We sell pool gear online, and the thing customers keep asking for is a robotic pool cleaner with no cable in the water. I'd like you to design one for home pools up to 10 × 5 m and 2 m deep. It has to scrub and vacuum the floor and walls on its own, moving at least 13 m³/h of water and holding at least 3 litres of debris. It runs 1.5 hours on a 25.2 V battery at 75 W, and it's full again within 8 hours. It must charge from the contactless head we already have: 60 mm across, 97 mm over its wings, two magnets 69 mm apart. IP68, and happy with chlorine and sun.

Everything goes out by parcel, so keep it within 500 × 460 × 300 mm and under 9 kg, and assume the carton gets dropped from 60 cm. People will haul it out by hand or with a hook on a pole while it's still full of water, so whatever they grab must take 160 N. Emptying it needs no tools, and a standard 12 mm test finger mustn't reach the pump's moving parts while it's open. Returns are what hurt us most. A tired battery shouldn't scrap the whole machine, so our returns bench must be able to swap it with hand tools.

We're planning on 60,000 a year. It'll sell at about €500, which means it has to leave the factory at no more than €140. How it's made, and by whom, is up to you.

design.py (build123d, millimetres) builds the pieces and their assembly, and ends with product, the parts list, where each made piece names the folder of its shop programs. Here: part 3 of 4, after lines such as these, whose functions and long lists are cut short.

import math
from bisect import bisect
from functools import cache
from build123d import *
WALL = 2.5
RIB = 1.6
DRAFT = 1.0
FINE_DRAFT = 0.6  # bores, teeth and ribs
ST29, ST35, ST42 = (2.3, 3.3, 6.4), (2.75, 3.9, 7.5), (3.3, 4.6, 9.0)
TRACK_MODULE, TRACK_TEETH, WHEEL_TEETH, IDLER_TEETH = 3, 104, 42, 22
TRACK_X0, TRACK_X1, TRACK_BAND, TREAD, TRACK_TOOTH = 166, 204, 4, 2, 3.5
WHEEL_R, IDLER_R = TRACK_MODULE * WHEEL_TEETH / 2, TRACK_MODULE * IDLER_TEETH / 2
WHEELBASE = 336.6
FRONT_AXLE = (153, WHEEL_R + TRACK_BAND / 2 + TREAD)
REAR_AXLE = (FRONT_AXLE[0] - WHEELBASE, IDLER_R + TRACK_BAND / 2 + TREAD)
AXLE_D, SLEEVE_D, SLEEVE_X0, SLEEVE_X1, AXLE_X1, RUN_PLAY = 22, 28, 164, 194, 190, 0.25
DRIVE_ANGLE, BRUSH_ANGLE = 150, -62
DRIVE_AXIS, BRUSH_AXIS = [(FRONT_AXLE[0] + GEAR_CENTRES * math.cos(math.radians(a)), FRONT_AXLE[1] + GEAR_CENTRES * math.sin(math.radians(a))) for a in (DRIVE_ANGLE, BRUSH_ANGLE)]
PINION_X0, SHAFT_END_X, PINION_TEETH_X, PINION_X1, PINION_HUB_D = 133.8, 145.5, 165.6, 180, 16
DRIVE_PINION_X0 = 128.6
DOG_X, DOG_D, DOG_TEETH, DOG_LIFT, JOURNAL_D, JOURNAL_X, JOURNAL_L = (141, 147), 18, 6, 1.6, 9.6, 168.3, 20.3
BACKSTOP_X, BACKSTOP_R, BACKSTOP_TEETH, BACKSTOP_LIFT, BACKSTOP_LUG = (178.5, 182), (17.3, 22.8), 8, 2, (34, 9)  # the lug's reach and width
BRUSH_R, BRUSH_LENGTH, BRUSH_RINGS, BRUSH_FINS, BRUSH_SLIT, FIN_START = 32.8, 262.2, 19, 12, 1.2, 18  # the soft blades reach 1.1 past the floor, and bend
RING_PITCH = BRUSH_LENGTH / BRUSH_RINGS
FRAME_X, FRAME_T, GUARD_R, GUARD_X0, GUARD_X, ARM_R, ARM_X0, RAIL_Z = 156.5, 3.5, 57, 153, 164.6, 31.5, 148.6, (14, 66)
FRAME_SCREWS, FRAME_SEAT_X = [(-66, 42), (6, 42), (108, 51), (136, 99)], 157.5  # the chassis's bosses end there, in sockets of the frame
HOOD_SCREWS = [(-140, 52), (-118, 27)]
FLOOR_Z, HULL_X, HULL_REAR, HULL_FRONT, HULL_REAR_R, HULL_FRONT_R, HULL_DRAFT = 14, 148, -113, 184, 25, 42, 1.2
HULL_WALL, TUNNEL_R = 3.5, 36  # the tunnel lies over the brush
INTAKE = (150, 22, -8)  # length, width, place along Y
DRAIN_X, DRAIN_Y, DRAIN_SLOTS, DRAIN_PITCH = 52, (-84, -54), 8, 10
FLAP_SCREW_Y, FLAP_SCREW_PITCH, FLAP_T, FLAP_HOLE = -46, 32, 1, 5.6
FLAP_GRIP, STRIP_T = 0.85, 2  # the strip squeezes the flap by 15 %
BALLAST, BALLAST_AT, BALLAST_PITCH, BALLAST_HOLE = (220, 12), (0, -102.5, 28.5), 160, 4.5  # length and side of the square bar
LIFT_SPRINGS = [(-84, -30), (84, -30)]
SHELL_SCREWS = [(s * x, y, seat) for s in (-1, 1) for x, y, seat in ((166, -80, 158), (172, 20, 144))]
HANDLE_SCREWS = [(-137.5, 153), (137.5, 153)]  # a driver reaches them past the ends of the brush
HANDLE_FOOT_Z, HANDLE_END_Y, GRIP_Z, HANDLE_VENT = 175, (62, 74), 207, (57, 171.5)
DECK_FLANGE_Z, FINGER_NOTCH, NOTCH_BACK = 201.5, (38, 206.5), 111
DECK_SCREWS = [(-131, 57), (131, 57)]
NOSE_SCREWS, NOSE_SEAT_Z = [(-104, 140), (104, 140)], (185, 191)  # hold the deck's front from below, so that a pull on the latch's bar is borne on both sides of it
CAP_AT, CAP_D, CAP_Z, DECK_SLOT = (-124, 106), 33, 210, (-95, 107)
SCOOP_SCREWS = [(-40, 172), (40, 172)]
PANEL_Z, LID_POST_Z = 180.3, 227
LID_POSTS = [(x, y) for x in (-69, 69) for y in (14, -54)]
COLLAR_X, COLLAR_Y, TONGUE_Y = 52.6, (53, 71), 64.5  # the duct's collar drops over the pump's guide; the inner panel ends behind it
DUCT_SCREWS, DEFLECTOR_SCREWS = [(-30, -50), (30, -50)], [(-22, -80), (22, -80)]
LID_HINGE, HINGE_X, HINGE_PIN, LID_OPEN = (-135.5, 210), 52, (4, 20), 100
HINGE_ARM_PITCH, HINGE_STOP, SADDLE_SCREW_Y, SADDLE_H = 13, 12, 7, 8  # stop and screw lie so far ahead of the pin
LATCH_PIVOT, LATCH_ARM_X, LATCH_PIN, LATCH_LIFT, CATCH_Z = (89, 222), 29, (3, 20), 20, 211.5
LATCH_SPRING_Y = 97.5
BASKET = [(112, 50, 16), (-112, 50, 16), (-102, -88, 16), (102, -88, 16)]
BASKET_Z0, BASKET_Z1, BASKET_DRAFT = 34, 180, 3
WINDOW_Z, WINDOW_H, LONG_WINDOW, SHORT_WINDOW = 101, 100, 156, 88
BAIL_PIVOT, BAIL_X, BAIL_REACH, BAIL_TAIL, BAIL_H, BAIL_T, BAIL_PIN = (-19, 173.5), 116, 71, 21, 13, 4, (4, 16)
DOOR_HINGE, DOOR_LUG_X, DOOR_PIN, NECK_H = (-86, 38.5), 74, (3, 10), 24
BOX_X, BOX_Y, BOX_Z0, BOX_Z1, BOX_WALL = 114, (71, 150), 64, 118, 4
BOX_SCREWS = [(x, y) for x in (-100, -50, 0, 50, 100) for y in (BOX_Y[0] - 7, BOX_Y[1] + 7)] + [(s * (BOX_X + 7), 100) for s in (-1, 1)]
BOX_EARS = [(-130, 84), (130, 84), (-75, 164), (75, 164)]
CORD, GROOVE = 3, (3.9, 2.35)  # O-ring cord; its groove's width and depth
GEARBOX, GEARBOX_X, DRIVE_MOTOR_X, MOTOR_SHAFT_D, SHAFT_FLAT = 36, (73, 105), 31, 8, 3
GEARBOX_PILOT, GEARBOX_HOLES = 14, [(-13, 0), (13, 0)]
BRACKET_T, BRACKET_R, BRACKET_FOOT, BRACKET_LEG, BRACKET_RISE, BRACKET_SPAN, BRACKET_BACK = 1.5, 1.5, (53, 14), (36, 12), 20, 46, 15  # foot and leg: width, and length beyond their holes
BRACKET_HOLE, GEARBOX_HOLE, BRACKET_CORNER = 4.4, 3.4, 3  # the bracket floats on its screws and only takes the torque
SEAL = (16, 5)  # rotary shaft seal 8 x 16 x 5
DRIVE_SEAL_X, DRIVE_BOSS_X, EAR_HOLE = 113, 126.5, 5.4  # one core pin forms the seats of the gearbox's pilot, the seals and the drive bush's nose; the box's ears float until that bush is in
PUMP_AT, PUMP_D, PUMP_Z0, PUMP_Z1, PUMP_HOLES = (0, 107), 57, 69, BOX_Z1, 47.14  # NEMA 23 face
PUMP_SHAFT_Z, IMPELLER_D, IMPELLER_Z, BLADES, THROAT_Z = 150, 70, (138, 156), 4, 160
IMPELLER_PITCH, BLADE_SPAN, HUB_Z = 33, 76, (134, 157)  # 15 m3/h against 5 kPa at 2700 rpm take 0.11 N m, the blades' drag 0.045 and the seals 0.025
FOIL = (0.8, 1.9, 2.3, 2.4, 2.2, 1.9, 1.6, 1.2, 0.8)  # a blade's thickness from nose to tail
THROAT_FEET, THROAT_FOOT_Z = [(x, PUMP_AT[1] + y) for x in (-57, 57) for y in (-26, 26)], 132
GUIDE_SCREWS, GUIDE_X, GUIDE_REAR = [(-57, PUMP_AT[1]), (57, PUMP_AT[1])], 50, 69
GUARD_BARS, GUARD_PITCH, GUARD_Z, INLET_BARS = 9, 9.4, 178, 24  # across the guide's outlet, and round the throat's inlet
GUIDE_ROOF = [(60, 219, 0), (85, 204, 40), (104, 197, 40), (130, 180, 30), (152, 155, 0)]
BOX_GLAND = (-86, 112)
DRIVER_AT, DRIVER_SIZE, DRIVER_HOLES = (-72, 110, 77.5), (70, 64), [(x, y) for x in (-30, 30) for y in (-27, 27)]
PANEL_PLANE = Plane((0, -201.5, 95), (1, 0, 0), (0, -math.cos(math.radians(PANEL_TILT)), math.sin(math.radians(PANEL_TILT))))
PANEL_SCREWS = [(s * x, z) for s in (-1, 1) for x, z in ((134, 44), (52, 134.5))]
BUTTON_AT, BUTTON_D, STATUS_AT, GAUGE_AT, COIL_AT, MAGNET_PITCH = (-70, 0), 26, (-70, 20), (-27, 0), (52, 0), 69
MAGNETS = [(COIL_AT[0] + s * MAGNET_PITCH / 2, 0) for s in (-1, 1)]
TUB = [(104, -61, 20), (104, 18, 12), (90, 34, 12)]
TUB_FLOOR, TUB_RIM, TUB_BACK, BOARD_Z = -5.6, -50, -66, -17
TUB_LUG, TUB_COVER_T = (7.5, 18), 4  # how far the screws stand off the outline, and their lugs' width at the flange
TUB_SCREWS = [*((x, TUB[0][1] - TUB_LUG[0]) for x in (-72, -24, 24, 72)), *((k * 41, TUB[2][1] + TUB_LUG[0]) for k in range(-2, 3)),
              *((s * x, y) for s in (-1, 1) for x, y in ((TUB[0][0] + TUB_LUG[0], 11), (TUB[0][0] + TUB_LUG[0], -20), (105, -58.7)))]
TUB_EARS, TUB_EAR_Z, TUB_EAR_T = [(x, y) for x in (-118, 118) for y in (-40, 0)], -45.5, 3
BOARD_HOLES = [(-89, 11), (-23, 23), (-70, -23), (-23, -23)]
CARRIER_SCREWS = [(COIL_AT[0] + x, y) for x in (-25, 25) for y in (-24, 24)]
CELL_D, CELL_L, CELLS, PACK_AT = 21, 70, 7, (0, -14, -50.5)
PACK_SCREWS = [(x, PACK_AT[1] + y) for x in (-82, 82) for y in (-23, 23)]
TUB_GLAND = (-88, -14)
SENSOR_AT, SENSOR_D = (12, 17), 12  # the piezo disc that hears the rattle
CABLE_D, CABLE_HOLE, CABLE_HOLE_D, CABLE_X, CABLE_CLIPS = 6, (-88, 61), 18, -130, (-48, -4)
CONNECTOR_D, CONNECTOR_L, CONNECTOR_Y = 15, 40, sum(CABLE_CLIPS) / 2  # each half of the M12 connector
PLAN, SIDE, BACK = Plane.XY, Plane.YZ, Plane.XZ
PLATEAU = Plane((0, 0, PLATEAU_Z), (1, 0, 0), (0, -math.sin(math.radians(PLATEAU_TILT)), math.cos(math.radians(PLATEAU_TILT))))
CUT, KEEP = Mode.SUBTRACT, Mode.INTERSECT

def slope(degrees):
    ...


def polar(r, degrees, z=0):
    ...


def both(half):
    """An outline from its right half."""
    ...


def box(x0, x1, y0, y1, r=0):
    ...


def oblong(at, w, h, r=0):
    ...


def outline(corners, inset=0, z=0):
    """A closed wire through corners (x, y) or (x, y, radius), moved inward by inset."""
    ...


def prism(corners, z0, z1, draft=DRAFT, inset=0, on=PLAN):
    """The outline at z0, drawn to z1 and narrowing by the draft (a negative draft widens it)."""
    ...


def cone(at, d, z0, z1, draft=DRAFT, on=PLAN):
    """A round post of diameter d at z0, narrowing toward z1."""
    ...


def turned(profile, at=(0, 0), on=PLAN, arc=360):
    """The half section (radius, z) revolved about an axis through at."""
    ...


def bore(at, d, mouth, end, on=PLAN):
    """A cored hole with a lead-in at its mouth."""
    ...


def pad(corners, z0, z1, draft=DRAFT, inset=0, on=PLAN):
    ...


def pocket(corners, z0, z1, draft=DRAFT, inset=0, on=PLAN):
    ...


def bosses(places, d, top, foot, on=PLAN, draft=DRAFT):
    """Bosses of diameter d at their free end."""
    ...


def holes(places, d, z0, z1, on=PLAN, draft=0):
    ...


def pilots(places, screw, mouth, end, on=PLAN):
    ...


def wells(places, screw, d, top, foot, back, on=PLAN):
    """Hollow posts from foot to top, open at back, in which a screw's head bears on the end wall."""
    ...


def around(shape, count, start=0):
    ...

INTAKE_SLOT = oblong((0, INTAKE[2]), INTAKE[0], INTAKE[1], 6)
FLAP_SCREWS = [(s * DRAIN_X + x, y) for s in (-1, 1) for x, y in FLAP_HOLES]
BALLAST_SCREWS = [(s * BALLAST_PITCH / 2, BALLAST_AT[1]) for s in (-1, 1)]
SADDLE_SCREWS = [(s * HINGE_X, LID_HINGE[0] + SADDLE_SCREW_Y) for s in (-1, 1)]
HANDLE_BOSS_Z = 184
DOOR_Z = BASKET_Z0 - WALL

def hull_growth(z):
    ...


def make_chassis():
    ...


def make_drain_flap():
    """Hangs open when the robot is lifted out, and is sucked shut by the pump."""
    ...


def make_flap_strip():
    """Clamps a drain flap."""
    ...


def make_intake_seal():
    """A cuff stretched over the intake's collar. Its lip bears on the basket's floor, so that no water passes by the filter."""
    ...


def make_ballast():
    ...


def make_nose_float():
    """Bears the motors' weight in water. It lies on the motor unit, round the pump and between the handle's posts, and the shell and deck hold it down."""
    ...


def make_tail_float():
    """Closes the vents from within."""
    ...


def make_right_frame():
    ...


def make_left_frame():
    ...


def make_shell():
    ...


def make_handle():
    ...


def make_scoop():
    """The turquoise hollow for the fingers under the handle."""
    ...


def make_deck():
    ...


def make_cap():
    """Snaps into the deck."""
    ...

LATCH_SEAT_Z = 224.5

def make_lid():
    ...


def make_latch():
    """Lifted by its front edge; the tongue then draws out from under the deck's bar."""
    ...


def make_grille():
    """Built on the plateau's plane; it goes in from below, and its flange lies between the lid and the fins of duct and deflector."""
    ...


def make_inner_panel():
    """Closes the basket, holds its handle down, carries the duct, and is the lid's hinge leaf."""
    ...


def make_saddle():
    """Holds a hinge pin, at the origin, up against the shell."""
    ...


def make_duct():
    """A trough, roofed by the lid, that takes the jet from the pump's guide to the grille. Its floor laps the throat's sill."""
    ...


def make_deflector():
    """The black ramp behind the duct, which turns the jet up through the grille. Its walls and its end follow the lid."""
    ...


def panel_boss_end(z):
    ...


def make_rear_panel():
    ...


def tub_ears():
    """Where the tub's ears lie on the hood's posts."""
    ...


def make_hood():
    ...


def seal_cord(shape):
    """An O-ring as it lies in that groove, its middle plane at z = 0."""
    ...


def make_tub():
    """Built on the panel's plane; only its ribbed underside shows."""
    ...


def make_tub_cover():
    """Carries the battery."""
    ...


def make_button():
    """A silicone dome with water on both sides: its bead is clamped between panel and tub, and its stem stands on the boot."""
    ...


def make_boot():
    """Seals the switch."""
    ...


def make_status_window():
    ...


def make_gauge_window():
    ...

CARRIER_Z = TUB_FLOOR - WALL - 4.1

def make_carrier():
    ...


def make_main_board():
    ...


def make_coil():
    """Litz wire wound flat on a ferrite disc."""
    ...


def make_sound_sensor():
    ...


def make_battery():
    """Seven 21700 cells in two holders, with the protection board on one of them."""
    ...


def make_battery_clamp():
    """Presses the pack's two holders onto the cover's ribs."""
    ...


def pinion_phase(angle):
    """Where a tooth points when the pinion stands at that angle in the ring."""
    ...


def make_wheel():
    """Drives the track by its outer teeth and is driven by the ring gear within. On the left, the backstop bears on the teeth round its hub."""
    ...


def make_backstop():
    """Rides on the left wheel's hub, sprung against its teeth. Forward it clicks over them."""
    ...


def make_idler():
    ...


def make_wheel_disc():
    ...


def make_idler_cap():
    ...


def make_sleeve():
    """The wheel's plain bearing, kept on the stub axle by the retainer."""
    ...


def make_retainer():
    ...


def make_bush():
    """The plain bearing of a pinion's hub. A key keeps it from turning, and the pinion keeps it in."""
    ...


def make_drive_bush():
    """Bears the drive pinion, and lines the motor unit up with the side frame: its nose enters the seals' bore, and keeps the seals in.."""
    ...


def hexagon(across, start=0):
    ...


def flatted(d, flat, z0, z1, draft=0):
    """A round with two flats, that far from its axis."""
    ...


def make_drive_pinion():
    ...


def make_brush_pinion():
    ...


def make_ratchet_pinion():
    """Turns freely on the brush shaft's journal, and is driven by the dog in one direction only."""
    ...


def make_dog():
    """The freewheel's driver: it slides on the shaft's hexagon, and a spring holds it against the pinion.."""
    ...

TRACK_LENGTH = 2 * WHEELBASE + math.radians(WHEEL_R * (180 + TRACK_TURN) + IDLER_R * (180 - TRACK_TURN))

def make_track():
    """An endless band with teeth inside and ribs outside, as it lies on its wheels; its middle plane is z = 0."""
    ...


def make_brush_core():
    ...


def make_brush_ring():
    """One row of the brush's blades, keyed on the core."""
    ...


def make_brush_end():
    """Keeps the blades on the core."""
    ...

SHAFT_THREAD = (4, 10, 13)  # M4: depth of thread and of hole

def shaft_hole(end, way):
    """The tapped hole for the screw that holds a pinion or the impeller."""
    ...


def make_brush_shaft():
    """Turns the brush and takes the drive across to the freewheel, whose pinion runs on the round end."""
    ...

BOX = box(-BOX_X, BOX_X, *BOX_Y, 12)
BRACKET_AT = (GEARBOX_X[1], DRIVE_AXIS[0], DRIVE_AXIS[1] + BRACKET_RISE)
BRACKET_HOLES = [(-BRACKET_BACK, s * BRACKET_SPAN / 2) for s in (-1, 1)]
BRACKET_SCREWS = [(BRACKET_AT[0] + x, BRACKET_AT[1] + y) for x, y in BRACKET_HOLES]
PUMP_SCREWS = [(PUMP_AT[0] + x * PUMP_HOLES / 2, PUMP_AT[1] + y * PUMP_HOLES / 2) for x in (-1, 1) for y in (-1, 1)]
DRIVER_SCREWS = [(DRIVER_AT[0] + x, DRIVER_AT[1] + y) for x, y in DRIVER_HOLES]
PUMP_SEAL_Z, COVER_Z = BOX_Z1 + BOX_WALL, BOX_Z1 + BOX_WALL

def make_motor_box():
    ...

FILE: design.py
def make_box_cover():
    """The pump motor's face is bedded on it with thermal paste, so that the water drawn over it takes the motor's 11 W at some 35 K of rise."""
    with BuildPart() as cover:
        pad(BOX, BOX_Z1, COVER_Z, inset=-4.8)
        add([cone(p, 9, BOX_Z1, COVER_Z) for p in BOX_SCREWS])
        add([prism(oblong((x, sum(BOX_Y) / 2), 2, BOX_Y[1] - BOX_Y[0]), COVER_Z - 1, COVER_Z + 4) for x in (-104, -68, 68, 86, 104)])
        add([prism(oblong((0, y), 2 * BOX_X - 18, 2), COVER_Z - 1, COVER_Z + 4) for y in BOX_Y])
        bosses(PUMP_SCREWS, ST42[2], PUMP_Z1 + 12.5, COVER_Z - 1)
        pilots(PUMP_SCREWS, ST42, PUMP_Z1, PUMP_Z1 + 10)
        add(bore(PUMP_AT, 38.45, PUMP_Z1, PUMP_Z1 + 1.7), mode=CUT)  # NEMA 23 pilot, 38.1
        bosses([PUMP_AT], SEAL[0] + 6, PUMP_SEAL_Z + 2 * SEAL[1] + 0.6, COVER_Z - 1)
        add([bore(PUMP_AT, SEAL[0], PUMP_SEAL_Z + 2 * SEAL[1] + 0.6, PUMP_SEAL_Z), cone(PUMP_AT, MOTOR_SHAFT_D + 0.8, BOX_Z1 - 1, PUMP_SEAL_Z + 1, 0)], mode=CUT)
        bosses(THROAT_FEET, ST35[2], THROAT_FOOT_Z, COVER_Z - 1)
        pilots(THROAT_FEET, ST35, THROAT_FOOT_Z, THROAT_FOOT_Z - 11.3)
        holes(BOX_SCREWS, ST35[1], BOX_Z1 - 1, COVER_Z + 1)
        holes([BOX_GLAND], 12.3, BOX_Z1 - 1, COVER_Z + 1)
        holes([BOX_GLAND], 23, BOX_Z1 - 0.1, COVER_Z - WALL, draft=DRAFT)
    return cover.part


def make_bracket():
    """The gearbox is screwed to its leg, at x = 0; its foot lies on z = 0."""
    t, back, low = BRACKET_T, -BRACKET_BACK - BRACKET_FOOT[1] / 2, -BRACKET_RISE - BRACKET_LEG[1]
    with BuildPart() as bracket:
        pad([(back, 0), (0, 0, BRACKET_R), (0, low), (t, low), (t, t, BRACKET_R + t), (back, t)], -30, 30, 0, on=BACK)
        add(prism([(y, x, r) for x, y, r in bracket_outline(back, 2 * t)], -40, 5, 0), mode=KEEP)
        add(prism(box(-BRACKET_LEG[0] / 2, BRACKET_LEG[0] / 2, low, 10, BRACKET_CORNER), -5, 5, 0, on=SIDE).fuse(prism(oblong((0, 0), 80, 80), -1, 5, 0)), mode=KEEP)
        holes(BRACKET_HOLES, BRACKET_HOLE, -1, 3)
        holes([(0, -BRACKET_RISE)], GEARBOX_PILOT + 0.2, -1, 3, SIDE)
        holes([(y, -BRACKET_RISE) for y, _ in GEARBOX_HOLES], GEARBOX_HOLE, -1, 3, SIDE)
    return bracket.part


def bracket_outline(back, end):
    """The foot and the width of the leg, as (across, along, radius)."""
    foot, leg, step = BRACKET_FOOT[0] / 2, BRACKET_LEG[0] / 2, back + BRACKET_FOOT[1]
    return both([(foot, back, BRACKET_CORNER), (foot, step, BRACKET_CORNER), (leg, step, 2), (leg, end, 0)])


def make_driver_board():
    with BuildPart() as board:
        pad(oblong((0, 0), *DRIVER_SIZE), 0, 1.6, 0)
        holes(DRIVER_HOLES, 3.2, -1, 3)
    return board.part


def make_gearmotor():
    with BuildPart() as motor:
        pad(oblong((0, 0), GEARBOX, GEARBOX, 4), *GEARBOX_X, 0)
        add([cone((0, 0), GEARBOX - 1, GEARBOX_X[0], DRIVE_MOTOR_X + 5, 0), cone((0, 0), GEARBOX - 6, DRIVE_MOTOR_X + 5, DRIVE_MOTOR_X, 0)])
        r, end = GEARBOX_PILOT / 2, DRIVE_SEAL_X - 0.2
        add(turned([(0, GEARBOX_X[1]), (r, GEARBOX_X[1]), (r, end - 0.7), (r - 0.7, end), (0, end)]))
        holes([(0, 0)], MOTOR_SHAFT_D + 0.06, GEARBOX_X[1] - 20, end + 1)
        holes(GEARBOX_HOLES, 3, GEARBOX_X[1] - 7, GEARBOX_X[1] + 1)
    return motor.part


def motor_shaft(start, flat, end):
    """The motor's maker supplies it at this length, polished for the seals, with two flats and a tapped end. The end's cone and the flats' ramps let the lips pass."""
    r = MOTOR_SHAFT_D / 2
    with BuildPart() as shaft:
        add(turned([(0, start), (r, start), (r, end - 2), (r - 0.7, end), (0, end)]))
        add(around(prism([(r + 0.1, flat - 2.2), (SHAFT_FLAT, flat), (SHAFT_FLAT, end + 1), (r + 0.1, end + 1)], -r, r, 0, on=BACK), 2), mode=CUT)
        add(shaft_hole(end, -1), mode=CUT)
    return shaft.part


def make_gearmotor_shaft():
    return motor_shaft(GEARBOX_X[1] - 19.9, DRIVE_PINION_X0 - 1, SHAFT_END_X)

def make_pump_motor():
    holes_at = [(x - PUMP_AT[0], y - PUMP_AT[1]) for x, y in PUMP_SCREWS]
    with BuildPart() as motor:
        pad(oblong((0, 0), PUMP_D, PUMP_D, 4), PUMP_Z1 - 4, PUMP_Z1, 0)
        add([cone((0, 0), PUMP_D - 1, PUMP_Z1 - 4, PUMP_Z0 + 5, 0), cone((0, 0), PUMP_D - 9, PUMP_Z0 + 5, PUMP_Z0, 0), cone((0, 0), 38.1, PUMP_Z1, PUMP_Z1 + 1.6, 0)])
        holes(holes_at, 5.1, PUMP_Z1 - 5, PUMP_Z1 + 1)
        holes([(0, 0)], MOTOR_SHAFT_D + 0.06, PUMP_Z0 + 4, PUMP_Z1 + 2)
    return motor.part


def make_pump_shaft():
    return motor_shaft(PUMP_Z0 + 4.1, HUB_Z[0] - 0.5, PUMP_SHAFT_Z)


def make_shaft_seal():
    """Its rubber coat has ribs that stand 0.25 over the seat's diameter (ISO 6194). Two go on each shaft, and the room between their lips is packed with grease."""
    r, outer = MOTOR_SHAFT_D / 2, SEAL[0] / 2
    ribs = [p for z in (1.4, 3.4) for p in ((outer, z - 0.7), (outer + 0.125, z), (outer, z + 0.7))]
    with BuildPart() as seal:
        add(turned([(r + 0.3, 0), (outer, 0), *ribs, (outer, SEAL[1]), (SEAL[0] / 2 - 1.2, SEAL[1]), (SEAL[0] / 2 - 1.2, 1.4), (r + 1.4, 1.4), (r + 1.4, 4.2), (r + 0.6, 4.2), (r, 3.4), (r, 2.8)]))
    return seal.part


def blade(inner, outer, under=0):
    """A foil on a screw surface between two radii, or what lies so far under its middle; both ends have draft."""
    span, rise = BLADE_SPAN, IMPELLER_PITCH * BLADE_SPAN / 360
    point = lambda r, z, t: polar(r, -span * t, IMPELLER_Z[0] + 4 + rise * t + z) + polar(z * slope(4 * t - 2), 90 - span * t)
    levels = [(-under, 0) if under else (-thick / 2, thick / 2) for thick in FOIL]
    return Solid.make_loft([Wire.make_polygon([point(r, z, k / (len(FOIL) - 1)) for r, z in ((inner, low), (outer, low), (outer, high), (inner, high))]) for k, (low, high) in enumerate(levels)])


def make_impeller():
    """Its hub covers the shaft seal and slings grit off it."""
    foot, top = HUB_Z
    with BuildPart() as impeller:
        add(around(blade(10.5, IMPELLER_D / 2), BLADES))
        add(turned([(0, foot), (12.2, foot), (11.8, top, 3), (0, top)]))
        add(around(blade(11, 14, 30).intersect(cone((0, 0), 24.6, foot, top, -DRAFT)).solid(), BLADES))  # under a blade the hub's draft is the other way
        add([turned([(6.4, foot - 1), (9.8, foot - 1), (9.5, top - 3), (6.7, top - 3)]), flatted(MOTOR_SHAFT_D + 0.36, SHAFT_FLAT + 0.18, foot - 0.1, PUMP_SHAFT_Z, FINE_DRAFT)], mode=CUT)
        holes([(0, 0)], 8.8, PUMP_SHAFT_Z + WALL, top + 1, draft=-DRAFT)
        holes([(0, 0)], 4.4, PUMP_SHAFT_Z - 1, top)
    return impeller.part


def make_throat():
    """The ring in which the impeller runs, on four legs, with bars round its inlet."""
    r, foot = IMPELLER_D / 2 + 0.7, IMPELLER_Z[0] - 1
    with BuildPart() as throat:
        pad(box(-65, 65, GUIDE_REAR - 3.7, 148, 6), THROAT_Z, THROAT_Z - WALL)
        add(cone(PUMP_AT, 2 * r + 5.6, THROAT_Z - 1, foot))
        add([Pos(*PUMP_AT) * bar for bar in around(prism(oblong((r + 3.3, 0), 3.6, 2), THROAT_Z - 1, COVER_Z + 4.5, 0.5), INLET_BARS, 180 / INLET_BARS)])  # gaps of 8.5 keep fingers out
        pad(box(-COLLAR_X, COLLAR_X, GUIDE_REAR - 3.6, GUIDE_REAR - 0.1), THROAT_Z - 1, PANEL_Z + WALL - 0.2, FINE_DRAFT)  # the sill under the duct's floor
        add(turned([(0, COVER_Z), (r + 2.2, COVER_Z), (r + 2, foot - 1), (r, foot + 2), (r + 0.25, THROAT_Z + 0.1), (0, THROAT_Z + 0.1)], PUMP_AT), mode=CUT)
        wells(THROAT_FEET, ST35, 7.2, THROAT_FOOT_Z, THROAT_Z - 1, THROAT_Z + 1)
        bosses(GUIDE_SCREWS, ST35[2], THROAT_Z - 12.5, THROAT_Z - 1)
        pilots(GUIDE_SCREWS, ST35, THROAT_Z, THROAT_Z - 11)
    return throat.part


def guide_body(inset, past=0):
    plan = both([(GUIDE_X, GUIDE_REAR - inset - past, 0), (GUIDE_X, 147, 36)])
    return prism(plan, THROAT_Z - past, 230, inset=inset).intersect(prism([(40, 230), *GUIDE_ROOF, (152, 140), (40, 140)], -70, 70, 0, inset, SIDE)).solid()


def make_guide():
    """Turns the impeller's flow to the rear, into the duct."""
    with BuildPart() as guide:
        add(guide_body(0))
        add([prism(box(min(x + s * 5.5, s * 48.5), max(x + s * 5.5, s * 48.5), y - 6, y + 6, 1), THROAT_Z, THROAT_Z + WALL, 0) for x, y in GUIDE_SCREWS for s in [x / abs(x)]])
        add(guide_body(WALL, 3), mode=CUT)
        # Bars with gaps of 8 keep fingers from the impeller while the lid is open
        add([prism(oblong(((k - (GUARD_BARS - 1) / 2) * GUARD_PITCH, GUIDE_REAR + 6), 1.3, 9), GUARD_Z, 215, -0.5).intersect(guide_body(WALL / 2)).solid() for k in range(GUARD_BARS)])
        holes(GUIDE_SCREWS, ST35[1], THROAT_Z - 1, THROAT_Z + 4)
    return guide.part


def make_sachet():
    with BuildPart() as sachet:
        pad(oblong((0, 0), 34, 20, 2), 0, 7, 0)
        fillet(sachet.edges().group_by(Axis.Z)[-1], 1.8)
    return sachet.part



def basket_walls():
    """A plane on the outside of each wall, at the middle of its window: front, rear, right, left."""
    planes, corners = [], [Vector(c[0], c[1]) for c in BASKET]
    for a, b in ((0, 1), (2, 3), (3, 0), (1, 2)):
        along = (corners[b] - corners[a]).normalized()
        out = Vector(along.Y, -along.X)
        middle = (corners[a] + corners[b]) / 2 - out * ((BASKET_Z1 - WINDOW_Z) * slope(BASKET_DRAFT)) + Vector(0, 0, WINDOW_Z)
        planes.append(Plane(middle, along, out - Vector(0, 0, slope(BASKET_DRAFT))))
    return planes


def basket_windows():
    return [prism(oblong((0, 0), w, WINDOW_H, 5), -WALL - 0.5, 2, -6, on=wall) for wall, w in zip(basket_walls(), (LONG_WINDOW, LONG_WINDOW, SHORT_WINDOW, SHORT_WINDOW))]


def basket_pins():
    return {way: [cone(BAIL_PIVOT, BAIL_PIN[0] - 0.06, s * 102, s * 150, 0, SIDE), cone(DOOR_HINGE, DOOR_PIN[0] - 0.06, s * (DOOR_LUG_X - 3), s * 150, 0, SIDE)] for way, s in (("+X", 1), ("-X", -1))}


BASKET_FRONT_Y = BASKET[0][1] - (BASKET_Z1 - BASKET_Z0) * slope(BASKET_DRAFT)
BAIL_STOP = (BAIL_PIVOT[0] + BAIL_H / 2, BAIL_PIVOT[1] - BAIL_TAIL + 6.5)  # the upper rear edge of the block that the handle's tail meets
DOOR_CATCH_Z = BASKET_Z0 + 16
DOOR_CATCH_Y = BASKET_FRONT_Y + (DOOR_CATCH_Z - BASKET_Z0) * slope(BASKET_DRAFT)  # the wall there


def make_basket():
    y, z = DOOR_HINGE
    with BuildPart() as basket:
        pad(BASKET, BASKET_Z1, BASKET_Z0, BASKET_DRAFT)
        for s in (-1, 1):
            bosses([BAIL_PIVOT], 10, s * (BAIL_X - 0.3), s * 104, SIDE)
            pad(box(BAIL_STOP[0] + 0.05, BAIL_STOP[0] + 12, BAIL_STOP[1] - 4, BAIL_STOP[1], 0.8), s * (BAIL_X + BAIL_T), s * 103, -0.5, on=SIDE)
            pad([(y + 7, z - 4), (y - 3.4, z - 3.4, 3.2), (y - 3.4, z + 3.4, 3.2), (y + 7, z + 4)], s * (DOOR_LUG_X - 2), s * (DOOR_LUG_X + 2), 0, on=SIDE)
        pad([(DOOR_CATCH_Y - 1, DOOR_CATCH_Z - 7), (DOOR_CATCH_Y + 2.2, DOOR_CATCH_Z - 1), (DOOR_CATCH_Y + 2.2, DOOR_CATCH_Z), (DOOR_CATCH_Y - 1, DOOR_CATCH_Z)], -12, 12, 0, on=SIDE)
        pocket(BASKET, BASKET_Z1 + 1, BASKET_Z0 - 1, BASKET_DRAFT, WALL - slope(BASKET_DRAFT))
        add(basket_windows() + [pin for pins in basket_pins().values() for pin in pins], mode=CUT)
    return basket.part


MESH_T, PANEL_BACK = 0.3, -WALL - 2.4


def mesh_shape(width):
    return oblong((0, 0), width - 2.2, WINDOW_H - 2.2, 4)


def panel_hooks(width):
    return [(x * width / 4, s) for x in (-1, 1) for s in (-1, 1)]


def hook_windows(width):
    """The mould reaches through these to the undersides of the barbs."""
    return [prism(oblong((x, s * (WINDOW_H / 2 + 0.6)), 11, 1.9), 0.1, PANEL_BACK - 1, -DRAFT) for x, s in panel_hooks(width)]


def filter_panel(width, columns):
    """A lattice moulded on the mesh. It is pressed into a window from within, and four barbs catch outside. The upright bars reach out through the window, to be 6 deep."""
    shape, edge = oblong((0, 0), width, WINDOW_H, 5), WINDOW_H / 2
    with BuildPart() as panel:
        pad(shape, PANEL_BACK, -WALL - 0.05, inset=-4)
        pad(shape, -WALL - 1, -0.2, inset=0.2)
        pocket(shape, PANEL_BACK - 1, 1, -DRAFT, 2.8)
        add([prism(oblong(((k / columns - 0.5) * width, 0), 2.6, WINDOW_H - 3), PANEL_BACK, 1.4) for k in range(1, columns)] + [prism(oblong((0, 0), width - 3, 2.6), PANEL_BACK, -1.6)])
        add([prism([(s * (edge - 2.4), -1), (s * (edge - 0.3), -1), (s * (edge - 0.3), 0.1), (s * (edge + 0.9), 0.1), (s * (edge + 0.9), 0.6), (s * (edge - 0.6), 2), (s * (edge - 2.3), 2)], x - 5, x + 5, 0, on=SIDE) for x, s in panel_hooks(width)])
        add(hook_windows(width), mode=CUT)
        pocket(mesh_shape(width), PANEL_BACK - 1, PANEL_BACK + MESH_T, 0)
    return panel.part


def filter_mesh(width):
    with BuildPart() as mesh:
        pad(mesh_shape(width), 0, MESH_T, 0)
    return mesh.part


def make_long_panel():
    return filter_panel(LONG_WINDOW, 5)


def make_short_panel():
    return filter_panel(SHORT_WINDOW, 3)


def make_long_mesh():
    return filter_mesh(LONG_WINDOW)


def make_short_mesh():
    return filter_mesh(SHORT_WINDOW)


NECK_INSET = -WALL - 0.5  # the neck's bore slips over the chassis's collar
DOOR_TAB_Y = DOOR_CATCH_Y + 2.4


def door_pins():
    return {way: [cone(DOOR_HINGE, DOOR_PIN[0] + 0.3, s * (DOOR_LUG_X + 1.5), s * 130, 0, SIDE)] for way, s in (("+X", 1), ("-X", -1))}


def catch_window():
    return prism(box(-10.5, 10.5, DOOR_TAB_Y - 2, DOOR_TAB_Y + 0.02), DOOR_CATCH_Z + 0.1, DOOR_Z - 1, -FINE_DRAFT)


def make_door():
    """The basket's floor, with the inlet neck; it swings open to empty it."""
    top, (y, z), t = BASKET_Z0 - 0.1, DOOR_HINGE, DOOR_TAB_Y
    with BuildPart() as door:
        pad(BASKET, DOOR_Z, top, 0, (BASKET_Z1 - BASKET_Z0) * slope(BASKET_DRAFT))
        pad(INTAKE_SLOT, top - 1, top + NECK_H, inset=NECK_INSET - 2.2)
        pocket(INTAKE_SLOT, DOOR_Z - 0.1, top + NECK_H + 1, inset=NECK_INSET)
        add([prism(oblong((0, v), 170, RIB), top - 1, top + 3) for v in (-62, -42, 26)])
        bosses(LIFT_SPRINGS, 19.4, DOOR_Z - 2, DOOR_Z + 1)
        holes(LIFT_SPRINGS, 16, DOOR_Z, DOOR_Z - 3, draft=-DRAFT)
        for s in (-1, 1):
            pad([(y + 8, DOOR_Z), (y - 3.8, DOOR_Z), (y - 3.5, z + 3.6, 3.3), (y + 3.5, z + 3.6, 3.3), (y + 3.8, top), (y + 8, top)], s * (DOOR_LUG_X + 2.3), s * (DOOR_LUG_X + 5.3), 0, on=SIDE)
        add([pin for pins in door_pins().values() for pin in pins], mode=CUT)
        # The catch: a springy tab with a barb, over a window for the mould
        pad([(t - 5, DOOR_Z), (t + 2, DOOR_Z), (t + 1.75, DOOR_CATCH_Z + 6), (t + 0.5, DOOR_CATCH_Z + 6), (t - 1.5, DOOR_CATCH_Z + 1.2), (t - 1.5, DOOR_CATCH_Z + 0.1), (t, DOOR_CATCH_Z + 0.1), (t, top), (t - 5, top)], -10, 10, 0, on=SIDE)
        add([prism(box(s * 10, s * 15, t - 5, t + 2), DOOR_Z, top, 0) for s in (-1, 1)])
        add(catch_window(), mode=CUT)
    return door.part


def valve_body(inset, past=0):
    z = BASKET_Z0 + NECK_H
    levels = [(INTAKE_SLOT, NECK_INSET - 2 - 1.2 + inset, z - 10 - past), (INTAKE_SLOT, NECK_INSET - 1.8 - 1.2 + inset, z + 1), (oblong((0, INTAKE[2]), INTAKE[0] + 10, 5, 2.2), inset, z + 30 + past)]
    return Solid.make_loft([outline(*level) for level in levels], ruled=True)


def make_inlet_valve():
    """A duckbill: the flow spreads its lips, and water that runs back presses them shut."""
    with BuildPart() as valve:
        add(valve_body(0))
        add(valve_body(1.25, 0.05), mode=CUT)
    return valve.part


def make_valve_collar():
    """Squeezes the valve's cuff by a fifth on the door's neck."""
    foot, bore_inset = BASKET_Z0 + NECK_H - 9, NECK_INSET - 2.9
    with BuildPart() as collar:
        pad(INTAKE_SLOT, foot, foot + 7, inset=bore_inset - WALL)
        pocket(INTAKE_SLOT, foot - 0.1, foot + 8, inset=bore_inset)
        pocket(INTAKE_SLOT, foot - 0.1, foot + 1.5, 30, bore_inset - 0.6)
    return collar.part


BAIL_TAB = box(BAIL_X - 4, BAIL_X + 1, BAIL_PIVOT[0] + 16, BAIL_PIVOT[0] + 24)  # the spring pushes under it


def bail_pins():
    return {way: [cone(BAIL_PIVOT, BAIL_PIN[0] + 0.3, s * (BAIL_X - 1), s * 150, 0, SIDE)] for way, s in (("+X", 1), ("-X", -1))}


def make_bail():
    """The basket's handle. It folds to the front, the way in which the closing lid pushes it; raised, its tails meet the stops."""
    (y, z), front, width = BAIL_PIVOT, BAIL_PIVOT[0] + BAIL_REACH, 11
    plan = lambda x, v, r, back: both([(x, y - BAIL_TAIL - back, 0), (x, v, r)])
    outer, inner, low, top = plan(BAIL_X + BAIL_T + 0.1, front + width, 18, 0), plan(BAIL_X + 0.1, front, 14, 5), z - BAIL_H / 2, z + BAIL_H / 2
    with BuildPart() as bail:
        pad(outer, low, top, FINE_DRAFT)
        pocket(inner, low - 1, top + 1, -FINE_DRAFT)
        hollow = prism(outer, low - 1, top - WALL, inset=2.4).cut(prism(inner, low - 2, top, -DRAFT, -2.4))
        add([prism(box(x - 12, x + 12, front - 8, front + 14), low - 1, top).intersect(hollow).solid() for x in range(-104, 105, 26)], mode=CUT)
        pad(BAIL_TAB, top - WALL, top, 0)
        add([pin for pins in bail_pins().values() for pin in pins], mode=CUT)
    return bail.part


def wire_run(points, d):
    return [Solid.make_cylinder(d / 2, (b - a).length, Plane(a, z_dir=b - a)) for a, b in zip(points, points[1:])]


BAIL_WIRE, BAIL_COIL = 0.8, 12.2
BAIL_LEGS = [Vector(BAIL_X - 2, BAIL_PIVOT[0] + 23, BAIL_PIVOT[1] + BAIL_H / 2 - WALL - BAIL_WIRE / 2), Vector(BAIL_X - 6.5, BAIL_STOP[0] + 6.5, BAIL_STOP[1] + 0.3)]


def make_bail_spring():
    """Lifts the handle when the lid opens."""
    y, z = BAIL_PIVOT
    with BuildPart() as spring:
        add(cone(BAIL_PIVOT, BAIL_COIL, BAIL_X - 7.1, BAIL_X - 1.4, 0, SIDE))
        add(wire_run([Vector(BAIL_LEGS[0].X, y + 4, BAIL_LEGS[0].Z), BAIL_LEGS[0]], BAIL_WIRE) + wire_run([Vector(BAIL_LEGS[1].X, y + 5.2, z + 1.9), BAIL_LEGS[1]], BAIL_WIRE))
        holes([BAIL_PIVOT], BAIL_COIL - 2 * BAIL_WIRE, 100, 120, SIDE)
    return spring.part


# ---------------------------------------------------------------- standard parts

@cache
def pan_screw(d, length, tapping=True):
    head, high = (1.9 * d, 0.83 * d) if tapping else (2 * d, 0.775 * d)
    tip = [(0.1 * d, -length), (d / 2, 0.8 * d - length)] if tapping else [(d / 2 - 0.45, -length), (d / 2, 0.45 - length)]
    with BuildPart() as screw:
        add(turned([(0, -length), *tip, (d / 2, 0), (head / 2, 0), (head / 2, high, high * 0.52), (0, high)]))
        add(around(prism(oblong((0, 0), d * 1.05, d * 0.24), high + 0.1, high * 0.45, 0), 2, 0)[:1] + [prism(oblong((0, 0), d * 0.24, d * 1.05), high + 0.1, high * 0.45, 0)], mode=CUT)
    return screw.part


@cache
def dowel(d, length):
    with BuildPart() as pin:
        Cylinder(d / 2, length, align=(Align.CENTER, Align.CENTER, Align.MIN))
        chamfer(pin.edges().filter_by(GeomType.CIRCLE), d / 10)
    return pin.part


@cache
def grooved_pin(d, length, start, end):
    """Three grooves run between those fractions of its length."""
    with BuildPart() as pin:
        add(dowel(d, length))
        # The ridges beside the grooves, which stand 0.2 over its diameter and bite into the seat, aren't drawn
        add(around(prism([(0.42 * d, 0), (0.6 * d, -0.1 * d), (0.6 * d, 0.1 * d)], start * length, end * length, 0), 3), mode=CUT)
    return pin.part


def tube(outer, inner, length):
    with BuildPart() as part:
        with BuildSketch():
            Circle(outer / 2)
            if inner:
                Circle(inner / 2, mode=CUT)
        extrude(amount=length)
    return part.part


def make_gland():
    with BuildPart() as gland:
        add(turned([(0, -8), (6, -8), (6, 5.5), (8.4, 5.5), (8.4, 16), (6, 22), (0, 22)]))
        pad(hexagon(15), 0, 3.5, 0)
        holes([(0, 0)], CABLE_D, -9, 23)
    return gland.part


def make_grommet():
    # Goes round the cable after its connector has passed the hole; drawn without its slit
    r, neck, half = CABLE_D / 2, CABLE_HOLE_D / 2, HULL_WALL / 2 + 0.15
    with BuildPart() as grommet:
        add(turned([(r, -half - 1.5), (neck + 2, -half - 1.5, 0.6), (neck + 2, -half), (neck, -half), (neck, half), (neck + 0.7, half), (neck - 0.3, half + 1.6), (r, half + 1.6)]))
    return grommet.part


def make_gland_nut():
    with BuildPart() as nut:
        pad(hexagon(18), 0, 6, 0)
        holes([(0, 0)], 12, -1, 7)
    return nut.part


def make_connector_half(male):
    """One half of the M12 connector, moulded on its cable; the halves meet at z = 0."""
    r = CONNECTOR_D / 2
    with BuildPart() as half:
        add(turned([(0, 0), (r, 0), (r, 10), (r - 1.5, 10), (r - 1.5, 12), (r, 13), (r, 29), (CABLE_D / 2 + 1, CONNECTOR_L), (0, CONNECTOR_L)]))
        add(cone((0, 0), 12, -6, 6, 0), mode=Mode.ADD if male else CUT)
    return half.part


LIFT_SPRING = dict(wire=1, outer=15, active_coils=3, free_length=22, fitted_length=DOOR_Z - FLOOR_Z - HULL_WALL)
LATCH_SPRING = dict(wire=0.6, outer=5.6, active_coils=7, free_length=17, fitted_length=LATCH_SEAT_Z - CATCH_Z + 0.1)

DOG_SPRING = dict(wire=0.9, outer=14.4, active_coils=2, free_length=10, fitted_length=DOG_X[0] - BRUSH_LENGTH / 2 - WALL)
BACKSTOP_SPRING = dict(wire=2.5, outer=45, active_coils=3, free_length=26, fitted_length=BACKSTOP_X[0] - GUARD_X0 - WALL)


def coil_spring(sizes):
    return tube(sizes["outer"], sizes["outer"] - 2 * sizes["wire"], sizes["fitted_length"])


def make_dog_spring():
    return coil_spring(DOG_SPRING)


def make_backstop_spring():
    return coil_spring(BACKSTOP_SPRING)


def make_lift_spring():
    return coil_spring(LIFT_SPRING)


def make_latch_spring():
    return coil_spring(LATCH_SPRING)


# ---------------------------------------------------------------- assembly

def facing(point, up):
    return Plane(point, z_dir=up).location


def on_axle(axle, side, angle=0):
    """Places a round piece on the right (1) or, as its mirror image would lie, on the left (-1)."""
    return Plane((0, *axle), (0, side, 0), (side, 0, 0)).location * Rot(0, 0, angle if side > 0 else 180 - angle)


def astern(p, z, inward=False):
    """A place on the rear panel's plane; inward turns the piece over."""
    return PANEL_PLANE.location * Pos(p[0], p[1], z) * Rot(180 * inward, 0, 0)


def bent(radius, *corners):
    """The points and directions of a lead that runs through those corners and is bent to that radius at each."""
    points = [Vector(c) for c in corners]
    ways = [(b - a).normalized() for a, b in zip(points, points[1:])]
    bends = [(p + way * (s * radius), way) for p, pair in zip(points[1:], zip(ways, ways[1:])) for s, way in zip((-1, 1), pair)]
    marks = [(points[0], ways[0]), *bends, (points[-1], ways[-1])]
    return [(tuple(p), tuple(way)) for k, (p, way) in enumerate(marks) if not k or (p - marks[k - 1][0]).length > 0.5]


def named(name, count, first=1):
    return [f"{name}-{k}" for k in range(first, first + count)]


def put(copies, way=None, travel=30, **words):
    return {"put": [copies] if isinstance(copies, str) else copies, **({"from": list(way), "travel": travel} if way else {}), **words}


def made(name, material, finish):
    return {name: {"folder": name.lower().replace(" ", "_"), "material": material, "finish": finish}}


def screws(size, *names, **words):
    return {name: {"bought": size, "material": "stainless steel 316", "finish": "stainless steel", **words} for name in names}


def locking_screws(d, pitch, length, *names):
    thread = {"male": True, "d": d, "pitch": pitch, "from": [0, 0, 0], "to": [0, 0, -length]}
    return screws(f"pan head screw M{d}x{length} ISO 7045, with a locking patch to DIN 267-28", *names, threads=[thread])


if __name__ == "__main__":
    SIDES, UP, DOWN, AHEAD, BACKWARD = (1, -1), (0, 0, 1), (0, 0, -1), (0, 1, 0), (0, -1, 0)
    OUT, IN = tuple(PANEL_PLANE.z_dir), tuple(-PANEL_PLANE.z_dir)
    drive_turn, brush_turn = pinion_phase(DRIVE_ANGLE), pinion_phase(BRUSH_ANGLE)
    idler_turn = -math.degrees(-WHEELBASE % (TRACK_LENGTH / TRACK_TEETH) / IDLER_R)
    wheel, disc, idler, idler_cap, track = make_wheel(), make_wheel_disc(), make_idler(), make_idler_cap(), make_track()
    sleeve, retainer, bush, brush_ring, brush_end = make_sleeve(), make_retainer(), make_bush(), make_brush_ring(), make_brush_end()
    flap, seal, gland, gland_nut, gland_washer, magnet = make_drain_flap(), make_shaft_seal(), make_gland(), make_gland_nut(), tube(17, 12, 1.2), tube(10, 0, 4)
    long_panel, short_panel, long_mesh, short_mesh, lift_spring = make_long_panel(), make_short_panel(), make_long_mesh(), make_short_mesh(), make_lift_spring()
    strip, saddle = make_flap_strip(), make_saddle()
    connector_at = (CABLE_X, CONNECTOR_Y, CABLE_HOLE[1])
    walls, pump = [wall.location for wall in basket_walls()], Pos(*PUMP_AT)
    stubs = [(axle, s) for axle in (FRONT_AXLE, REAR_AXLE) for s in SIDES]
    freewheel, left_axle = on_axle(BRUSH_AXIS, -1, brush_turn), on_axle(FRONT_AXLE, -1)
    glands = [Pos(*BOX_GLAND, COVER_Z), astern(TUB_GLAND, TUB_BACK, True)]
    assembly = Compound(children=[
        Pos() * make_chassis(),  # Chassis-1
        *[Pos(s * DRAIN_X, 0, FLOOR_Z - FLAP_T) * flap for s in SIDES],  # Drain flap
        *[Pos(s * DRAIN_X, 0, FLOOR_Z) * strip for s in SIDES],  # Flap strip
        *[facing((*p, FLOOR_Z - FLAP_GRIP - STRIP_T), DOWN) * pan_screw(2.9, 9.5) for p in FLAP_SCREWS],  # Flap screw
        Pos(*BALLAST_AT) * make_ballast(),  # Ballast-1
        *[Pos(*p, BALLAST_AT[2] + BALLAST[1]) * pan_screw(4.2, 22) for p in BALLAST_SCREWS],  # Ballast screw
        *[Pos(*p, FLOOR_Z + HULL_WALL) * lift_spring for p in LIFT_SPRINGS],  # Lift spring
        Pos() * make_intake_seal(),  # Intake seal-1
        Pos() * make_tail_float(),  # Tail float-1
        Pos() * make_nose_float(),  # Nose float-1
        facing((CABLE_HOLE[0], HULL_REAR - hull_growth(CABLE_HOLE[1]) + HULL_WALL / 2, CABLE_HOLE[1]), BACKWARD) * make_grommet(),  # Grommet-1
        facing(connector_at, AHEAD) * make_connector_half(male=True),  # Cable plug-1
        facing(connector_at, BACKWARD) * make_connector_half(male=False),  # Cable socket-1
        Pos() * make_right_frame(),  # Right frame-1
        Pos() * make_left_frame(),  # Left frame-1
        *[facing((s * (FRAME_X + FRAME_T), y, z), (s, 0, 0)) * pan_screw(4.2, 13) for s in SIDES for y, z in FRAME_SCREWS],  # Frame screw
        *[facing((s * (FRAME_X + WALL), *p), (s, 0, 0)) * pan_screw(3.5, 9.5) for s in SIDES for p in HOOD_SCREWS],  # Hood screw
        *[on_axle(BRUSH_AXIS, s) * bush for s in SIDES],  # Bush
        on_axle(DRIVE_AXIS, 1) * make_drive_bush(),  # Drive bush-1
        *[on_axle(*p) * sleeve for p in stubs],  # Sleeve
        *[on_axle(*p) * retainer for p in stubs],  # Retainer
        *[on_axle(*p) * Pos(0, 0, AXLE_X1 + WALL) * pan_screw(4.2, 13) for p in stubs],  # Axle screw
        *[on_axle(FRONT_AXLE, s) * Rot(0, 0, 180 * (s < 0)) * wheel for s in SIDES],  # Wheel
        *[on_axle(FRONT_AXLE, s) * disc for s in SIDES],  # Wheel disc
        *[on_axle(REAR_AXLE, s, idler_turn) * idler for s in SIDES],  # Idler
        *[on_axle(REAR_AXLE, s, idler_turn) * idler_cap for s in SIDES],  # Idler cap
        *[SIDE.offset(s * (TRACK_X0 + TRACK_X1) / 2).location * track for s in SIDES],  # Track
        on_axle(DRIVE_AXIS, 1, drive_turn) * make_drive_pinion(),  # Drive pinion-1
        on_axle(BRUSH_AXIS, 1, brush_turn) * make_brush_pinion(),  # Brush pinion-1
        *[on_axle(axis, 1) * Pos(0, 0, SHAFT_END_X + WALL) * pan_screw(4, 10, False) for axis in (DRIVE_AXIS, BRUSH_AXIS)],  # Pinion screw
        freewheel * make_ratchet_pinion(),  # Ratchet pinion-1
        freewheel * make_dog(),  # Ratchet dog-1
        freewheel * Pos(0, 0, BRUSH_LENGTH / 2 + WALL) * make_dog_spring(),  # Dog spring-1
        freewheel * Pos(0, 0, JOURNAL_X) * tube(12, 4.3, 1),  # Journal washer-1
        freewheel * Pos(0, 0, JOURNAL_X + 1) * pan_screw(4, 8, False),  # Journal screw-1
        left_axle * make_backstop(),  # Backstop-1
        left_axle * Pos(0, 0, GUARD_X0 + WALL) * make_backstop_spring(),  # Backstop spring-1
        on_axle(BRUSH_AXIS, 1, brush_turn) * make_brush_shaft(),  # Brush shaft-1
        on_axle(BRUSH_AXIS, 1, brush_turn) * make_brush_core(),  # Brush core-1
        *[on_axle(BRUSH_AXIS, 1, brush_turn) * Pos(0, 0, k * RING_PITCH - BRUSH_LENGTH / 2) * brush_ring for k in range(BRUSH_RINGS)],  # Brush ring
        *[on_axle(BRUSH_AXIS, s, brush_turn) * Pos(0, 0, BRUSH_LENGTH / 2) * brush_end for s in SIDES],  # Brush end
        Pos() * make_motor_box(),  # Motor box-1
        Pos() * make_box_cover(),  # Box cover-1
        Pos(0, 0, BOX_Z1 - GROOVE[1] + CORD / 2) * seal_cord(BOX),  # Box seal-1
        *[Pos(*p, COVER_Z) * pan_screw(3.5, 13) for p in BOX_SCREWS],  # Box screw
        *[Pos(*p, BOX_Z1) * pan_screw(4.2, 13) for p in BOX_EARS],  # Mounting screw
        on_axle(DRIVE_AXIS, 1) * make_gearmotor(),  # Gearmotor-1
        on_axle(DRIVE_AXIS, 1, drive_turn) * make_gearmotor_shaft(),  # Gearmotor shaft-1
        Pos(*BRACKET_AT) * make_bracket(),  # Motor bracket-1
        *[on_axle(DRIVE_AXIS, 1) * Pos(*p, GEARBOX_X[1] + BRACKET_T) * pan_screw(3, 6, False) for p in GEARBOX_HOLES],  # Gearbox screw
        *[Pos(*p, BRACKET_AT[2] + BRACKET_T) * pan_screw(3.5, 9.5) for p in BRACKET_SCREWS],  # Bracket screw
        *[on_axle(DRIVE_AXIS, 1) * Pos(0, 0, DRIVE_SEAL_X + k * SEAL[1]) * seal for k in range(2)],  # Shaft seal
        *[pump * Pos(0, 0, PUMP_SEAL_Z + k * SEAL[1]) * seal for k in range(2)],  # Shaft seal
        pump * make_pump_motor(),  # Pump motor-1
        pump * make_pump_shaft(),  # Pump shaft-1
        *[facing((*p, PUMP_Z1 - 4), DOWN) * pan_screw(4.2, 13) for p in PUMP_SCREWS],  # Pump screw
        Pos(*DRIVER_AT) * make_driver_board(),  # Driver board-1
        *[Pos(*p, DRIVER_AT[2] + 1.6) * pan_screw(2.9, 9.5) for p in DRIVER_SCREWS],  # Driver screw
        Pos(56, 86, BOX_Z0 + BOX_WALL) * make_sachet(),  # Desiccant-1
        *[place * Pos(0, 0, -0.1) * gland_washer for place in glands],  # Gland washer
        *[place * Pos(0, 0, 1) * gland for place in glands],  # Gland
        *[place * Pos(0, 0, -6 - WALL) * gland_nut for place in glands],  # Gland nut
        pump * make_impeller(),  # Impeller-1
        pump * Pos(0, 0, PUMP_SHAFT_Z + WALL) * pan_screw(4, 10, False),  # Impeller screw-1
        Pos() * make_throat(),  # Throat-1
        *[Pos(*p, THROAT_FOOT_Z + WALL) * pan_screw(3.5, 13) for p in THROAT_FEET],  # Throat screw
        Pos() * make_guide(),  # Guide-1
        *[Pos(*p, THROAT_Z + WALL) * pan_screw(3.5, 13) for p in GUIDE_SCREWS],  # Guide screw
        Pos() * make_rear_panel(),  # Rear panel-1
        Pos() * make_hood(),  # Hood-1
        *[facing((x, WALL - panel_boss_end(z), z), AHEAD) * pan_screw(2.9, 9.5) for x, z in PANEL_SCREWS],  # Panel screw
        astern(BUTTON_AT, 0) * make_button(),  # Button-1
        astern(BUTTON_AT, 0) * make_boot(),  # Switch boot-1
        astern(STATUS_AT, 0) * make_status_window(),  # Status window-1
        astern(GAUGE_AT, 0) * make_gauge_window(),  # Gauge window-1
        PANEL_PLANE.location * make_tub(),  # Tub-1
        PANEL_PLANE.location * make_tub_cover(),  # Tub cover-1
        astern((0, 0), TUB_RIM + GROOVE[1] - CORD / 2) * seal_cord(both(TUB)),  # Tub seal-1

        *[astern(p, TUB_RIM - TUB_COVER_T, True) * pan_screw(3.5, 13) for p in TUB_SCREWS],  # Tub screw
        *[facing(p + Vector(0, TUB_EAR_T, 0), AHEAD) * pan_screw(4.2, 13) for p in tub_ears()],  # Ear screw
        *[astern(p, TUB_FLOOR - WALL, True) * magnet for p in MAGNETS],  # Magnet
        astern(SENSOR_AT, TUB_FLOOR - WALL, True) * make_sound_sensor(),  # Sound sensor-1
        astern(COIL_AT, CARRIER_Z) * make_coil(),  # Coil-1
        PANEL_PLANE.location * make_carrier(),  # Carrier-1
        *[astern(p, BOARD_Z - WALL, True) * pan_screw(2.9, 9.5) for p in CARRIER_SCREWS],  # Carrier screw
        astern((0, 0), BOARD_Z - 1.6) * make_main_board(),  # Main board-1
        *[astern(p, BOARD_Z - 1.6, True) * pan_screw(2.9, 9.5) for p in BOARD_HOLES],  # Board screw
        astern(PACK_AT, PACK_AT[2]) * make_battery(),  # Battery-1
        PANEL_PLANE.location * make_battery_clamp(),  # Battery clamp-1
        *[astern(p, PACK_AT[2] - 1 + WALL) * pan_screw(3.5, 9.5) for p in PACK_SCREWS],  # Clamp screw
        Pos() * make_shell(),  # Shell-1
        *[facing((*p, seat - WALL), DOWN) * pan_screw(4.2, 16) for *p, seat in SHELL_SCREWS],  # Shell screw
        Pos() * make_handle(),  # Handle-1
        *[facing((*p, HANDLE_BOSS_Z - WALL), DOWN) * pan_screw(4.2, 19) for p in HANDLE_SCREWS],  # Handle screw
        Pos() * make_scoop(),  # Scoop-1
        *[facing((*p, HANDLE_FOOT_Z - 13), DOWN) * pan_screw(3.5, 13) for p in SCOOP_SCREWS],  # Scoop screw
        Pos() * make_deck(),  # Deck-1
        *[Pos(*p, DECK_FLANGE_Z + WALL) * pan_screw(3.5, 9.5) for p in DECK_SCREWS],  # Deck screw
        *[facing((*p, NOSE_SEAT_Z[0]), DOWN) * pan_screw(3.5, 16) for p in NOSE_SCREWS],  # Nose screw
        Pos(*CAP_AT, CAP_Z - WALL) * make_cap(),  # Deck cap-1
        Pos() * make_lid(),  # Lid-1
        PLATEAU.location * make_grille(),  # Grille-1
        Pos() * make_duct(),  # Duct-1
        Pos() * make_deflector(),  # Deflector-1
        Pos() * make_inner_panel(),  # Inner panel-1
        *[facing((*p, PANEL_Z), DOWN) * pan_screw(3.5, 13) for p in DUCT_SCREWS + DEFLECTOR_SCREWS],  # Duct screw
        *[facing((*p, LID_POST_Z - WALL), DOWN) * pan_screw(3.5, 13) for p in LID_POSTS],  # Lid screw
        *[on_axle(LID_HINGE, s) * Pos(0, 0, HINGE_X - HINGE_PIN[1] / 2) * dowel(*HINGE_PIN) for s in SIDES],  # Hinge pin
        *[Pos(x, *LID_HINGE) * saddle for x, _ in SADDLE_SCREWS],  # Hinge saddle
        *[facing((*p, LID_HINGE[1] + HINGE_PIN[0] / 2 - SADDLE_H), DOWN) * pan_screw(3.5, 16) for p in SADDLE_SCREWS],  # Saddle screw
        Pos() * make_latch(),  # Latch-1
        *[on_axle(LATCH_PIVOT, s) * Pos(0, 0, LATCH_ARM_X - LATCH_PIN[1] / 2) * grooved_pin(*LATCH_PIN, 1 / 3, 2 / 3) for s in SIDES],  # Latch pin
        Pos(0, LATCH_SPRING_Y, CATCH_Z - 0.1) * make_latch_spring(),  # Latch spring-1
        Pos() * make_basket(),  # Basket-1
        *[wall * long_panel for wall in walls[:2]],  # Long panel
        *[wall * short_panel for wall in walls[2:]],  # Short panel
        *[wall * Pos(0, 0, PANEL_BACK) * long_mesh for wall in walls[:2]],  # Long mesh
        *[wall * Pos(0, 0, PANEL_BACK) * short_mesh for wall in walls[2:]],  # Short mesh
        Pos() * make_door(),  # Basket door-1
        *[on_axle(DOOR_HINGE, s) * Pos(0, 0, DOOR_LUG_X - 3) * grooved_pin(*DOOR_PIN, 0, 0.5) for s in SIDES],  # Door pin
        Pos() * make_inlet_valve(),  # Inlet valve-1
        Pos() * make_valve_collar(),  # Valve collar-1
        Pos() * make_bail(),  # Basket handle-1
        *[on_axle(BAIL_PIVOT, s) * Pos(0, 0, BAIL_X + BAIL_T - BAIL_PIN[1]) * grooved_pin(*BAIL_PIN, 0, 0.5) for s in SIDES],  # Handle pin
        Pos() * make_bail_spring(),  # Handle spring-1
    ])

    BODY, BLACK, TEAL, GREY, WHITE = "#171c27 plastic", "#17181b plastic", "#55bdc9 plastic", "#30343b plastic", "#ecebe4 plastic"
    POM, RIGHT, LEFT = "acetal (POM)", (1, 0, 0), (-1, 0, 0)
    GEARMOTOR = "geared DC motor 36 mm, 24 V 20 W, 27:1, 125 rpm, 1.5 N m, with Hall encoder"
    PUMP_MOTOR = "brushless motor NEMA 23, 24 V 60 W, 2700 rpm, 0.21 N m, with Hall sensors and two ball bearings"
    tapped = lambda z: [{"male": False, "d": 4, "pitch": 0.7, "from": [0, 0, z], "to": [0, 0, z - math.copysign(SHAFT_THREAD[1], z)]}]
    hinge = lambda name, on, at, axis=RIGHT, **words: {"name": name, "type": "hinge", "on": on, "moves": name, "at": at, "axis": list(axis), **words}
    each_side = lambda name, count=1, travel=40, first=1, way=1: [put(named(name, count, first + count * k), (s * way, 0, 0), travel) for k, s in enumerate(SIDES)]
    stern_point = lambda x, y, z: list(PANEL_PLANE.from_local_coords((x, y, z)))
    stern_way = lambda x, y, z: list(PANEL_PLANE.from_local_coords((x, y, z)) - PANEL_PLANE.origin)
    lead = lambda d, colour, *points: {"d": d, "finish": colour + " rubber", "through": [["chassis", list(p), list(way)] for p, way in points]}
    on_driver = lambda plug, x, y, z=7: (DRIVER_AT[0] + plug[0] + x, DRIVER_AT[1] + plug[1] + y, DRIVER_AT[2] + z)
    plug_z = BOARD_Z - 6  # where the leads enter the main board's plugs
    tub_lead = lambda d, colour, *points: lead(d, colour, *((stern_point(*p), stern_way(*way)) for p, way in points))

    product = {
        "name": "Cordless tracked pool cleaner",
        "yearly": 60000,
        "pieces": {
            **made("Chassis", "ASA", BLACK), **made("Right frame", "PBT-GF30", BODY), **made("Left frame", "PBT-GF30", BODY),
            **made("Shell", "ASA", BODY), **made("Handle", "ASA", BODY), **made("Deck", "ASA", BODY), **made("Deck cap", "PP", BODY), **made("Scoop", "ASA", TEAL),
            **made("Lid", "PC", "#4a4b50 clear"), **made("Latch", "ASA", TEAL), **made("Grille", "ASA", TEAL), **made("Duct", "ASA", TEAL),
            **made("Deflector", "ASA", BLACK), **made("Inner panel", "ASA", "#45464b plastic"), **made("Hinge saddle", "PBT-GF30", BLACK),
            **made("Hood", "ASA", BODY), **made("Rear panel", "ASA", TEAL), **made("Button", "silicone", "#a9a9ad rubber"), **made("Switch boot", "silicone", "#a9a9ad rubber"),
            **made("Status window", "PC", "clear"), **made("Gauge window", "PC", "clear"),
            **made("Tub", "PC-ABS V0", BLACK), **made("Tub cover", "PC-ABS V0", BLACK), **made("Carrier", "ABS", BLACK), **made("Battery clamp", "PC-ABS V0", BLACK),
            **made("Wheel", POM, GREY), **made("Idler", POM, GREY), **made("Wheel disc", "ASA", GREY), **made("Idler cap", "ASA", GREY), **made("Track", "TPU", "#45474d rubber"),
            # What runs in the water is of plastics that don't swell there
            **made("Sleeve", "HDPE", WHITE), **made("Retainer", POM, GREY), **made("Bush", "HDPE", WHITE), **made("Drive pinion", POM, WHITE), **made("Brush pinion", POM, WHITE),
            **made("Drive bush", "HDPE", WHITE), **made("Ratchet pinion", POM, WHITE), **made("Ratchet dog", "PBT-GF30", BLACK), **made("Backstop", "HDPE", WHITE),
            **made("Brush ring", "TPE", "#45474d rubber"),
            **made("Brush end", "PP", GREY), **made("Brush core", "PP", GREY),
            "Brush shaft": {"folder": "brush_shaft", "material": "stainless steel 316", "finish": "stainless steel", "threads": tapped(SHAFT_END_X) + tapped(-JOURNAL_X)},
            **made("Motor box", "PBT-GF30", BLACK), **made("Box cover", "PBT-GF30", BLACK), **made("Motor bracket", "galvanised steel DX51D", "zinc steel"),
            **made("Impeller", "PP-GF30", BLACK), **made("Throat", "ABS", BLACK), **made("Guide", "ABS", BLACK),
            **made("Basket", "PP", "#9a9da2 plastic"), **made("Basket door", "PP", "#9a9da2 plastic"), **made("Basket handle", "PP", "#9a9da2 plastic"),
            **made("Long panel", "PP", BLACK), **made("Short panel", "PP", BLACK), **made("Valve collar", "PP", "#9a9da2 plastic"), **made("Flap strip", "ASA", BLACK),
            **made("Long mesh", "fabric", "white fabric"), **made("Short mesh", "fabric", "white fabric"),
            **made("Inlet valve", "rubber EPDM", "black rubber"), **made("Drain flap", "rubber EPDM", "black rubber"), **made("Intake seal", "rubber EPDM", "black rubber"),
            **made("Ballast", "stainless steel 316", "stainless steel"),
            **made("Tail float", "foam", "#2f8f99 foam"), **made("Nose float", "foam", "#45464b foam"),  # closed-cell EPP
            **made("Main board", "FR4", "green"), **made("Driver board", "FR4", "green"),
            **made("Lift spring", "stainless steel 316", "stainless steel"), **made("Latch spring", "stainless steel 316", "stainless steel"),
